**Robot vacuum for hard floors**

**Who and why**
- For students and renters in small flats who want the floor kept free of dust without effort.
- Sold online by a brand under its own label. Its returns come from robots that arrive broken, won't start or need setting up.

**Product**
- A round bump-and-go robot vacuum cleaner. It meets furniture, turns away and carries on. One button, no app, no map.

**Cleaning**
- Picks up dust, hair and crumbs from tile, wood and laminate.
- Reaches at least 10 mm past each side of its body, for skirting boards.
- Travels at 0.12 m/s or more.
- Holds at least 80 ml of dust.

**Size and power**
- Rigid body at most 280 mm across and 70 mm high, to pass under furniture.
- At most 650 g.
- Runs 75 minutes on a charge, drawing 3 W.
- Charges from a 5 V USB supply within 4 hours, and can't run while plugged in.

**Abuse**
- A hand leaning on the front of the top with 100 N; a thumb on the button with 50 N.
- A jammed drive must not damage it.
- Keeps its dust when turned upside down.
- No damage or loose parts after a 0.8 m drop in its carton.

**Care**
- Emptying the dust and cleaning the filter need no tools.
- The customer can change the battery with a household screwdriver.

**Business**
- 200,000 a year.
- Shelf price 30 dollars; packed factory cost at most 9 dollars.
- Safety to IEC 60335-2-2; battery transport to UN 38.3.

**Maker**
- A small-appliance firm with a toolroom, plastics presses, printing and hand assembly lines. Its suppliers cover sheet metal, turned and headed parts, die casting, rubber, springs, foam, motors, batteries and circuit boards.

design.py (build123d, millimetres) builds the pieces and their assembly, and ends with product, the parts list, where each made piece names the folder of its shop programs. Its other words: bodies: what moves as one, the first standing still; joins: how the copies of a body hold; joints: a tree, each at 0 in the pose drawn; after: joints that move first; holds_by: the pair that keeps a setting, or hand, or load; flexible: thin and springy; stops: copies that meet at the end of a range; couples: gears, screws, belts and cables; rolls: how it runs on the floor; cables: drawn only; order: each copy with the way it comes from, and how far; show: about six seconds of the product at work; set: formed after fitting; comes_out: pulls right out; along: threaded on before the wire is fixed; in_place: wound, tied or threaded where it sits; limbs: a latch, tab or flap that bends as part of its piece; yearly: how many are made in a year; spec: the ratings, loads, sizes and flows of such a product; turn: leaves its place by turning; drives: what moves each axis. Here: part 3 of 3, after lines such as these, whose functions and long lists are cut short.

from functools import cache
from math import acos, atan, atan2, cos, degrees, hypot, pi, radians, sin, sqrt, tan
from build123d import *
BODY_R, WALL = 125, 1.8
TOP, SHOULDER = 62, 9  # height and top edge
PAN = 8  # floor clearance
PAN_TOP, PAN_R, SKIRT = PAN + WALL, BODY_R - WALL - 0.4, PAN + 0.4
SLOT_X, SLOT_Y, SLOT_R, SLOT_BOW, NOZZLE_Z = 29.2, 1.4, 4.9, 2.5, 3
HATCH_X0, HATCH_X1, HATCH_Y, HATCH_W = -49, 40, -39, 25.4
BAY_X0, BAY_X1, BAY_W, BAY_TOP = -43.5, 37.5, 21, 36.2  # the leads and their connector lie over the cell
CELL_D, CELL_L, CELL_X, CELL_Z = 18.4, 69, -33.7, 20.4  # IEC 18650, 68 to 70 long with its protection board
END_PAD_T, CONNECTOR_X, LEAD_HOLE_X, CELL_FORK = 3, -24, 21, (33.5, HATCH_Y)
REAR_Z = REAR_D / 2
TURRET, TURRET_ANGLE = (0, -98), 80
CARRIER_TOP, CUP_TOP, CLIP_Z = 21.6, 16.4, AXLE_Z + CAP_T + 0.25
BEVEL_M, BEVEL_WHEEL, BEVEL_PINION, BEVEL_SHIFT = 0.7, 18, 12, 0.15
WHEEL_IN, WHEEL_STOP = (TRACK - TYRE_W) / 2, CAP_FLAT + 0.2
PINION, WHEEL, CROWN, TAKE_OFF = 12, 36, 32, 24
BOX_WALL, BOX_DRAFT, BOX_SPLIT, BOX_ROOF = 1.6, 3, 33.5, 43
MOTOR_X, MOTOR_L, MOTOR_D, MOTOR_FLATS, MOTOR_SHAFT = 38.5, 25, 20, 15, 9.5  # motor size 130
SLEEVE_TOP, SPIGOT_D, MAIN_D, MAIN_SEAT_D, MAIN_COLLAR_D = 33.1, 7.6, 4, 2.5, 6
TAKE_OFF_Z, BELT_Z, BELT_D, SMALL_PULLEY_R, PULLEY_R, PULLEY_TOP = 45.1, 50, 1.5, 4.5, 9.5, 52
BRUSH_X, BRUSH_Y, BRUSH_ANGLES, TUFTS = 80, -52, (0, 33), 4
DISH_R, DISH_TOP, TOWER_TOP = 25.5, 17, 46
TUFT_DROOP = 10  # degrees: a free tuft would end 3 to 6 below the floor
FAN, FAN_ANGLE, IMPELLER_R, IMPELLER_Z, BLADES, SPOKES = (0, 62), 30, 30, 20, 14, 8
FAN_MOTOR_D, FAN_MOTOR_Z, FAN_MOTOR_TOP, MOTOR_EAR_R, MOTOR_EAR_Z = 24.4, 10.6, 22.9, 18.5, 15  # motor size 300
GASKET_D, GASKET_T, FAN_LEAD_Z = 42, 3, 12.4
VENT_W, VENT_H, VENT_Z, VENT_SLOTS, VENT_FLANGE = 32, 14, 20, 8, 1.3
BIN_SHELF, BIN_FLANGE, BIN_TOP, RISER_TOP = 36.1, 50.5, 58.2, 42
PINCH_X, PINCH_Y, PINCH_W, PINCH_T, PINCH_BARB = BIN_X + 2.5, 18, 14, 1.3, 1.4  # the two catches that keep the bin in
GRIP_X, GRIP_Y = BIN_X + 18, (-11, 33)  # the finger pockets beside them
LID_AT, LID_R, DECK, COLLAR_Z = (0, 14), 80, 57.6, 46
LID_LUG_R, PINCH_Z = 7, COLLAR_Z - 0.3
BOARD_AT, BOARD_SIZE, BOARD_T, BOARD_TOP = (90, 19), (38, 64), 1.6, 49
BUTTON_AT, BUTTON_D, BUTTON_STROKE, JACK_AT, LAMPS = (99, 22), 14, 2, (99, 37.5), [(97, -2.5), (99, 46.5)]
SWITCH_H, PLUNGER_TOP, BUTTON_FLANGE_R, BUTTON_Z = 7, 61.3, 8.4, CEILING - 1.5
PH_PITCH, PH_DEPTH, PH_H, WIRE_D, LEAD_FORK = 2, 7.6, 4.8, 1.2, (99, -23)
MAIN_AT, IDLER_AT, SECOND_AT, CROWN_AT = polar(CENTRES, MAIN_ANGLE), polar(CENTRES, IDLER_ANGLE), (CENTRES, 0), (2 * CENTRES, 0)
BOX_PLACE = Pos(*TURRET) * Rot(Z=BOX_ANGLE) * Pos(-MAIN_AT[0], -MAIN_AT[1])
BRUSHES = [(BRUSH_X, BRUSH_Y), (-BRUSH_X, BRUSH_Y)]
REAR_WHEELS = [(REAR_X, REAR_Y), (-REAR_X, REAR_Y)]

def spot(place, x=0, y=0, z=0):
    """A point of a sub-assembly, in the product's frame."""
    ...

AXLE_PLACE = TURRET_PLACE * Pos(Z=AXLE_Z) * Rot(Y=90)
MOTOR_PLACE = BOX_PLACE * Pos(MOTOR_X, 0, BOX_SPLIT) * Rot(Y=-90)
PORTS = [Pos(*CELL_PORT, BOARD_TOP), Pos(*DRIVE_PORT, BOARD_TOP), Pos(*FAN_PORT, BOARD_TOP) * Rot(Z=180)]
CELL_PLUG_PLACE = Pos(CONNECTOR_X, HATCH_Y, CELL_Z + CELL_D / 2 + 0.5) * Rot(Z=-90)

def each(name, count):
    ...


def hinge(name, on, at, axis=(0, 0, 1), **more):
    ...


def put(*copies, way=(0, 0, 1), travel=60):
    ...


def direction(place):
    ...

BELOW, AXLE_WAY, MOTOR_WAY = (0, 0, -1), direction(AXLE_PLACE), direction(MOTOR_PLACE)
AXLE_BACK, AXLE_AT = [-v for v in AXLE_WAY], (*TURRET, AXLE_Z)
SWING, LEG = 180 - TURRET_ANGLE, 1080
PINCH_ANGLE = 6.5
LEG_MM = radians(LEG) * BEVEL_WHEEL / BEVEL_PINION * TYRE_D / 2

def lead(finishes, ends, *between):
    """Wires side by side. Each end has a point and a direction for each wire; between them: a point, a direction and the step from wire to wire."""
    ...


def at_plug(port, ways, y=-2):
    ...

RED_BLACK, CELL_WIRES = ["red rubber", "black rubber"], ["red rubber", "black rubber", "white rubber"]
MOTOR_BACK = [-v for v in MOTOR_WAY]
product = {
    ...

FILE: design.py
    "joints": [
        hinge("main shaft", "frame", (*TURRET, SLEEVE_TOP - 3)),
        # The turret swivels on the main shaft: carried round with it, it steers; held back by its wheels, it drives them
        hinge("turret", "main shaft", (*TURRET, CARRIER_TOP - 2)),
        hinge("drive axle", "turret", AXLE_AT, AXLE_WAY),
        # The slip wheel lies on the inside of the swing and takes most of the pull; its clutch lets go at about 0.9 N
        hinge("slip wheel", "drive axle", spot(AXLE_PLACE, z=-WHEEL_IN - 1), AXLE_WAY, holds_by=["Wave washer-1", "Slip wheel-1"]),
        hinge("take-off", "frame", spot(BOX_PLACE, z=BOX_ROOF)),
        hinge("second gear", "frame", spot(BOX_PLACE, *SECOND_AT, BOX_SPLIT)),
        hinge("crown gear", "frame", spot(BOX_PLACE, *CROWN_AT, BOX_SPLIT)),
        hinge("drive rotor", "frame", spot(MOTOR_PLACE), MOTOR_WAY),
        hinge("idler", "frame", spot(BOX_PLACE, *IDLER_AT, BELT_Z)),
        hinge("right brush", "frame", (*BRUSHES[0], DISH_TOP)),
        hinge("left brush", "frame", (*BRUSHES[1], DISH_TOP)),
        hinge("right wheel", "frame", (*REAR_WHEELS[0], REAR_Z), (1, 0, 0)),
        hinge("left wheel", "frame", (*REAR_WHEELS[1], REAR_Z), (1, 0, 0)),
        hinge("fan", "frame", (*FAN, FAN_MOTOR_TOP)),
        {"name": "button", "type": "slide", "on": "frame", "moves": "button", "at": [*BUTTON_AT, BOARD_TOP + SWITCH_H], "axis": BELOW, "range": [0, BUTTON_STROKE], "holds_by": ["Switch plunger-1", "Switch-1"]},
        {"name": "lid", "type": "slide", "on": "frame", "moves": "lid", "at": [*LID_AT, DECK], "axis": [0, 0, 1], "range": [0, 90], "comes_out": True, "holds_by": ["Lid magnet-1", "Keeper screw-1"]},
        # The bin lies in its frame; its two catches keep it there until they are pinched
        {"name": "bin", "type": "slide", "on": "frame", "moves": "bin", "at": [0, 0, BIN_FLANGE], "axis": [0, 0, 1], "range": [0, 65], "comes_out": True, "after": {"lid": 90, "right catch": PINCH_ANGLE, "left catch": PINCH_ANGLE}, "holds_by": "hand"},
    ],
    "limbs": [{"name": f"{side} catch", "of": "Bin cover-1", "box": [[min(s * (PINCH_X - 0.5), s * GRIP_X), PINCH_Y - PINCH_W / 2 - 1, PINCH_Z - 3], [max(s * (PINCH_X - 0.5), s * GRIP_X), PINCH_Y + PINCH_W / 2 + 1, BIN_TOP - 0.1]],
               "at": [s * (PINCH_X + PINCH_T / 2), PINCH_Y, BIN_TOP], "axis": [0, s, 0], "range": [0, PINCH_ANGLE]} for side, s in (("right", 1), ("left", -1))],
    "stops": [
        *[{"joint": "button", "at": end, "between": ["Switch plunger-1", "Switch-1"]} for end in (0, BUTTON_STROKE)],
        {"joint": "lid", "at": 0, "between": ["Lid-1", "Upper shell-1"]}, {"joint": "bin", "at": 0, "between": ["Dust bin-1", "Base pan-1"]},
    ],
    "couples": [
        {"follows": "drive axle", "drive": "turret", "ratio": BEVEL_WHEEL / BEVEL_PINION, "between": ["Bevel pinion-1", "Bevel wheel-1"]},
        {"follows": "take-off", "drive": "main shaft", "ratio": -WHEEL / PINION, "between": ["Third gear-1", "Main gear-1"]},
        {"follows": "second gear", "drive": "take-off", "ratio": -WHEEL / PINION, "between": ["Second gear-1", "Third gear-1"]},
        {"follows": "crown gear", "drive": "second gear", "ratio": -WHEEL / PINION, "between": ["Crown gear-1", "Second gear-1"]},
        {"follows": "drive rotor", "drive": "crown gear", "ratio": -CROWN / PINION, "between": ["Motor pinion-1", "Crown gear-1"]},
        {"follows": "idler", "drive": "take-off", "ratio": -1, "between": ["Idler gear-1", "Take-off gear-1"]},
        {"follows": "right brush", "drive": "take-off", "between": ["Brush pulley-1", "Take-off gear-1"], "belt": "Belt-1"},
        {"follows": "left brush", "drive": "idler", "between": ["Brush pulley-2", "Idler gear-1"], "belt": "Belt-2"},
    ],
    # 72 to 1 from the motor to the main shaft, 48 to 1 to the wheels: 0.16 m/s
    "drives": [
        {"joint": "main shaft", "by": ["Drive motor-1", "Drive rotor-1"], "rated": 0.045, "peak": 0.14, "speed": 667},
        {"joint": "fan", "by": ["Fan motor-1", "Fan rotor-1"], "rated": 0.001, "peak": 0.003, "speed": 60000},
    ],
    "rolls": {"along": [0, -1, 0], "wheels": [["right wheel", "Rear wheel-1"], ["left wheel", "Rear wheel-2"]]},
    # Supply: 5 V, 0.4 A at the jack feeds the charger on the board. The cell gives 3.7 V, 0.8 A running (2 A fuse) and reaches the
    # board through an in-line connector that pulls out of the bay, with its thermistor on the white wire. The button is the only stop:
    # it switches one MOSFET, which feeds the drive motor through the front socket and the fan motor through the rear socket, each
    # behind a resettable fuse (drive 0.5 A, fan 0.6 A) that a stall (1.3 A) trips. A plug in the jack, or a cell under 3.0 V, turns the
    # MOSFET off until the button is let out and pressed again. Red to plus turns main shaft and fan anticlockwise from above.
    "cables": [
        *lead(CELL_WIRES, ([((CELL_X, HATCH_Y - k * PH_PITCH, CELL_Z), (-1, 0, 0)) for k in (-1, 0, 1)], at_plug(CELL_PLUG_PLACE, 3)),
              ((BAY_X0 + 3, HATCH_Y, CELL_Z + 6), (0, 0, 1), (0, -PH_PITCH, 0))),
        *lead(CELL_WIRES, (at_plug(CELL_PLUG_PLACE, 3, 10), at_plug(PORTS[0], 3)),
              ((LEAD_HOLE_X - 9, HATCH_Y, BAY_TOP - 3.5), (1, 0, 0), (0, -1.6, 0)), ((LEAD_HOLE_X, HATCH_Y, BAY_TOP + 1), (1, 0, 1), (0, -1.4, 0)),
              *[((CELL_FORK[0] + x, HATCH_Y, BAY_TOP + WALL + 3), (1, 0, 0), (0, 0, -1.3)) for x in (-2.5, 4)],
              ((55, -36, 37), (1, 0.2, -0.3), (0.3, -1.4, 0)), ((70, -30, 33), (1, 0.4, 0), (0.5, -1.3, 0)), ((78, -24, 43), (0, 0.1, 1), (1.7, 0, 0))),
        *lead(RED_BLACK, ([(spot(MOTOR_PLACE, 0, y, -MOTOR_L - 5), MOTOR_BACK) for y in (3, -3)], at_plug(PORTS[1], 2)),
              ((86, -61, 33.5), (1, 0.2, 0), (0.3, -1.4, 0)), ((104, -47, 26), (0.3, 1, -0.6), (1.4, 0, 0)), ((109, -31, 16), (0, 1, -0.4), (1.2, 0, 0.7)),
              *[((LEAD_FORK[0] + x, LEAD_FORK[1], PAN_TOP + 2.4), (-1, 0, 0), (0, 0, -1.3)) for x in (2.5, -2.5)],
              ((89, -23, 22), (0, 0, 1), (-1.4, 0, 0)), ((89, -23, 43), (0, 0, 1), (1.7, 0, 0))),
        *lead(RED_BLACK, ([((FAN[0] + 14, FAN[1] + y, FAN_LEAD_Z), (1, 0, 0)) for y in (0.7, -0.7)], at_plug(PORTS[2], 2)),
              ((48, FAN[1], FAN_LEAD_Z), (1, 0, 0), (0, -1.4, 0)), ((68, 63, 17), (1, 0, 0.7), (0, -1.4, 0)), ((77, 62, 42), (0.1, 0, 1), (-1.6, 0, 0))),
    ],
    "order": [
        put("Base pan-1"),
        {"group": "third", "steps": [put("Take-off shaft-1"), put("Third gear-1", way=BELOW, travel=20)]},
        {"group": "motor", "steps": [put("Drive motor-1", "Drive rotor-1"), put("Motor pinion-1", way=MOTOR_WAY, travel=12), put("Motor capacitor-1", travel=10)]},
        {"group": "gearbox", "steps": [
            put("Gearbox case-1"), put(*each("Gear pin", 2), travel=20), put("Crown gear-1", travel=20), put("@motor", travel=25), put("Second gear-1", travel=20), put("Main shaft-1", travel=45),
            put("@third", travel=20), put("Main gear-1", travel=15), put("Gearbox cover-1", travel=25), put(*each("Gearbox screw", 4), travel=30), put("Take-off gear-1", travel=12), put("Idler gear-1", travel=12),
            put("Idler washer-1", travel=10), put("Idler screw-1", travel=15)]},
        put("@gearbox"), put(*each("Mount screw", 3), travel=30),
        put("Thrust washer-1", way=BELOW, travel=20), put("Turret carrier-1", way=BELOW, travel=20), put("Bevel wheel-1", way=BELOW, travel=15),
        {"group": "wheel", "steps": [put("Drive wheel-1"), put("Tyre-1", way=AXLE_WAY, travel=10)]},
        {"group": "slip", "steps": [put("Slip wheel-1"), put("Tyre-2", way=AXLE_BACK, travel=10)]},
        {"group": "axle", "steps": [
            put("Axle-1"), put("Bevel pinion-1", way=AXLE_WAY, travel=20), put("@wheel", way=AXLE_WAY, travel=12), put("@slip", way=AXLE_BACK, travel=10),
            put("Wave washer-1", way=AXLE_BACK, travel=8), put("Clutch washer-1", way=AXLE_BACK, travel=8)]},
        put("@axle", way=BELOW, travel=20), put("Turret cap-1", way=BELOW, travel=20), put(*each("Cap screw", 2), way=BELOW, travel=15),
        put(*each("Brush spindle", 2), way=BELOW), put(*each("Brush pulley", 2), travel=15), put(*each("Pulley washer", 2), travel=10), put(*each("Pulley screw", 2), travel=15),
        {"put": each("Belt", 2), "in_place": "opened"},  # endless, and stretched over their pulleys
        *[{"group": f"rear {k}", "steps": [put(f"Rear wheel-{k}"), put(f"Rear pin-{k}", way=(1, 0, 0), travel=30)]} for k in (1, 2)],
        put("@rear 1", way=BELOW, travel=35), put("@rear 2", way=BELOW, travel=35),
        put("Motor pad-1"), put("Fan motor-1", "Fan rotor-1"), put("Fan motor cap-1"), put(*each("Motor cap screw", 2)), put("Impeller-1"), put("Fan cover-1"), put(*each("Fan cover screw", 4)), put("Inlet gasket-1", travel=30),
        {"put": ["End pad-1"], "path": [[-5, 0, 0], [0, 0, -30]]},
        {"group": "board", "steps": [
            put("Board-1"), put("Switch-1", "Switch plunger-1", travel=20), put("Charging jack-1", "Run lamp-1", "Charge lamp-1", "Supply socket-1", *each("Motor socket", 2), travel=20), put("Button-1", travel=10)]},
        # The board is wired and tried on the open pan; the shell carries no wire
        put("@board", travel=30), put(*each("Board screw", 3), travel=40),
        put("Supply plug-1", "Motor plug-1", way=(0, -1, 0), travel=10), put("Motor plug-2", way=(0, 1, 0), travel=10),
        {"group": "shell", "steps": [put("Upper shell-1"), put(*each("Keeper screw", 4), travel=15), {"put": ["Exhaust grille-1"], "path": [[0, -8, 0], [0, 0, -30]]}]},
        put("@shell"), put(*each("Shell screw", 6), way=BELOW, travel=40),
        # The cell is plugged in outside the bay; its connector goes in ahead of it
        {"group": "connector", "steps": [put("Cell socket-1"), put("Cell plug-1", way=(-1, 0, 0), travel=10)]},
        put("@connector", way=BELOW, travel=40), put("Cell-1", way=BELOW, travel=30),
        {"group": "hatch", "steps": [put("Battery hatch-1"), put("Cell pad-1", travel=10)]},
        {"put": ["@hatch"], "turn": {"at": [HATCH_X0, HATCH_Y, PAN], "axis": [0, 1, 0], "angle": 28}, "path": [[0.5, 0, -0.7], [0, 0, -20]]}, put("Hatch screw-1", way=BELOW, travel=20),
        put("Round label-1", "Hatch label-1", way=BELOW, travel=10),
        *[{"group": f"brush {k + 1}", "steps": [put(f"Brush hub-{k + 1}"), *[put(f"Bristle tuft-{TUFTS * k + n + 1}", way=direction(Rot(Z=angle + 360 * n / TUFTS) * Rot(Y=90 + TUFT_DROOP)), travel=15) for n in range(TUFTS)]]}
          for k, angle in enumerate(BRUSH_ANGLES)],
        put("@brush 1", way=BELOW, travel=20), put("@brush 2", way=BELOW, travel=20),
        {"group": "bin", "steps": [put("Dust bin-1"), put("Riser flap-1", travel=20), put("Filter-1", travel=30), put("Filter frame-1", travel=30), put("Bin cover-1", travel=20)]},
        put("@bin", travel=70),
        {"group": "lid", "steps": [put("Lid-1"), put(*each("Lid magnet", 4), way=BELOW, travel=10)]},
        put("@lid", travel=20),
    ],
    "show": [
        {"move": {"button": BUTTON_STROKE}, "seconds": 0.3},
        {"move": {"button": BUTTON_STROKE / 2, "main shaft": SWING, "fan": 1400}, "seconds": 0.7, "steady": True},
        {"move": {"main shaft": SWING + LEG, "turret": -LEG, "roll": LEG_MM, "fan": 5400}, "seconds": 2, "steady": True},
        {"move": {"main shaft": SWING + LEG + 180, "fan": 7400}, "seconds": 1, "steady": True},
        {"move": {"main shaft": SWING + 2 * LEG + 180, "turret": -2 * LEG, "roll": 0, "fan": 11400}, "seconds": 2, "steady": True},
    ],
    "spec": {"size": [None, None, TOP + 0.8], "grams": 580, "volts": 3.7, "watts": 3, "run_hours": 1.25,
             # A hand leaning on the front, a thumb on the button, the drive motor stalled
             "loads": [{"on": "Upper shell-1", "newtons": 100, "way": BELOW, "at": [*TURRET, TOP]}, {"on": "Button-1", "newtons": 50, "way": BELOW}, {"joint": "main shaft", "newton_metres": 0.14}],
             "flows": [{"of": "air", "in": [0, SLOT_Y, NOZZLE_Z + 1], "out": [1.9, BODY_R - 1, VENT_Z]}]},
}
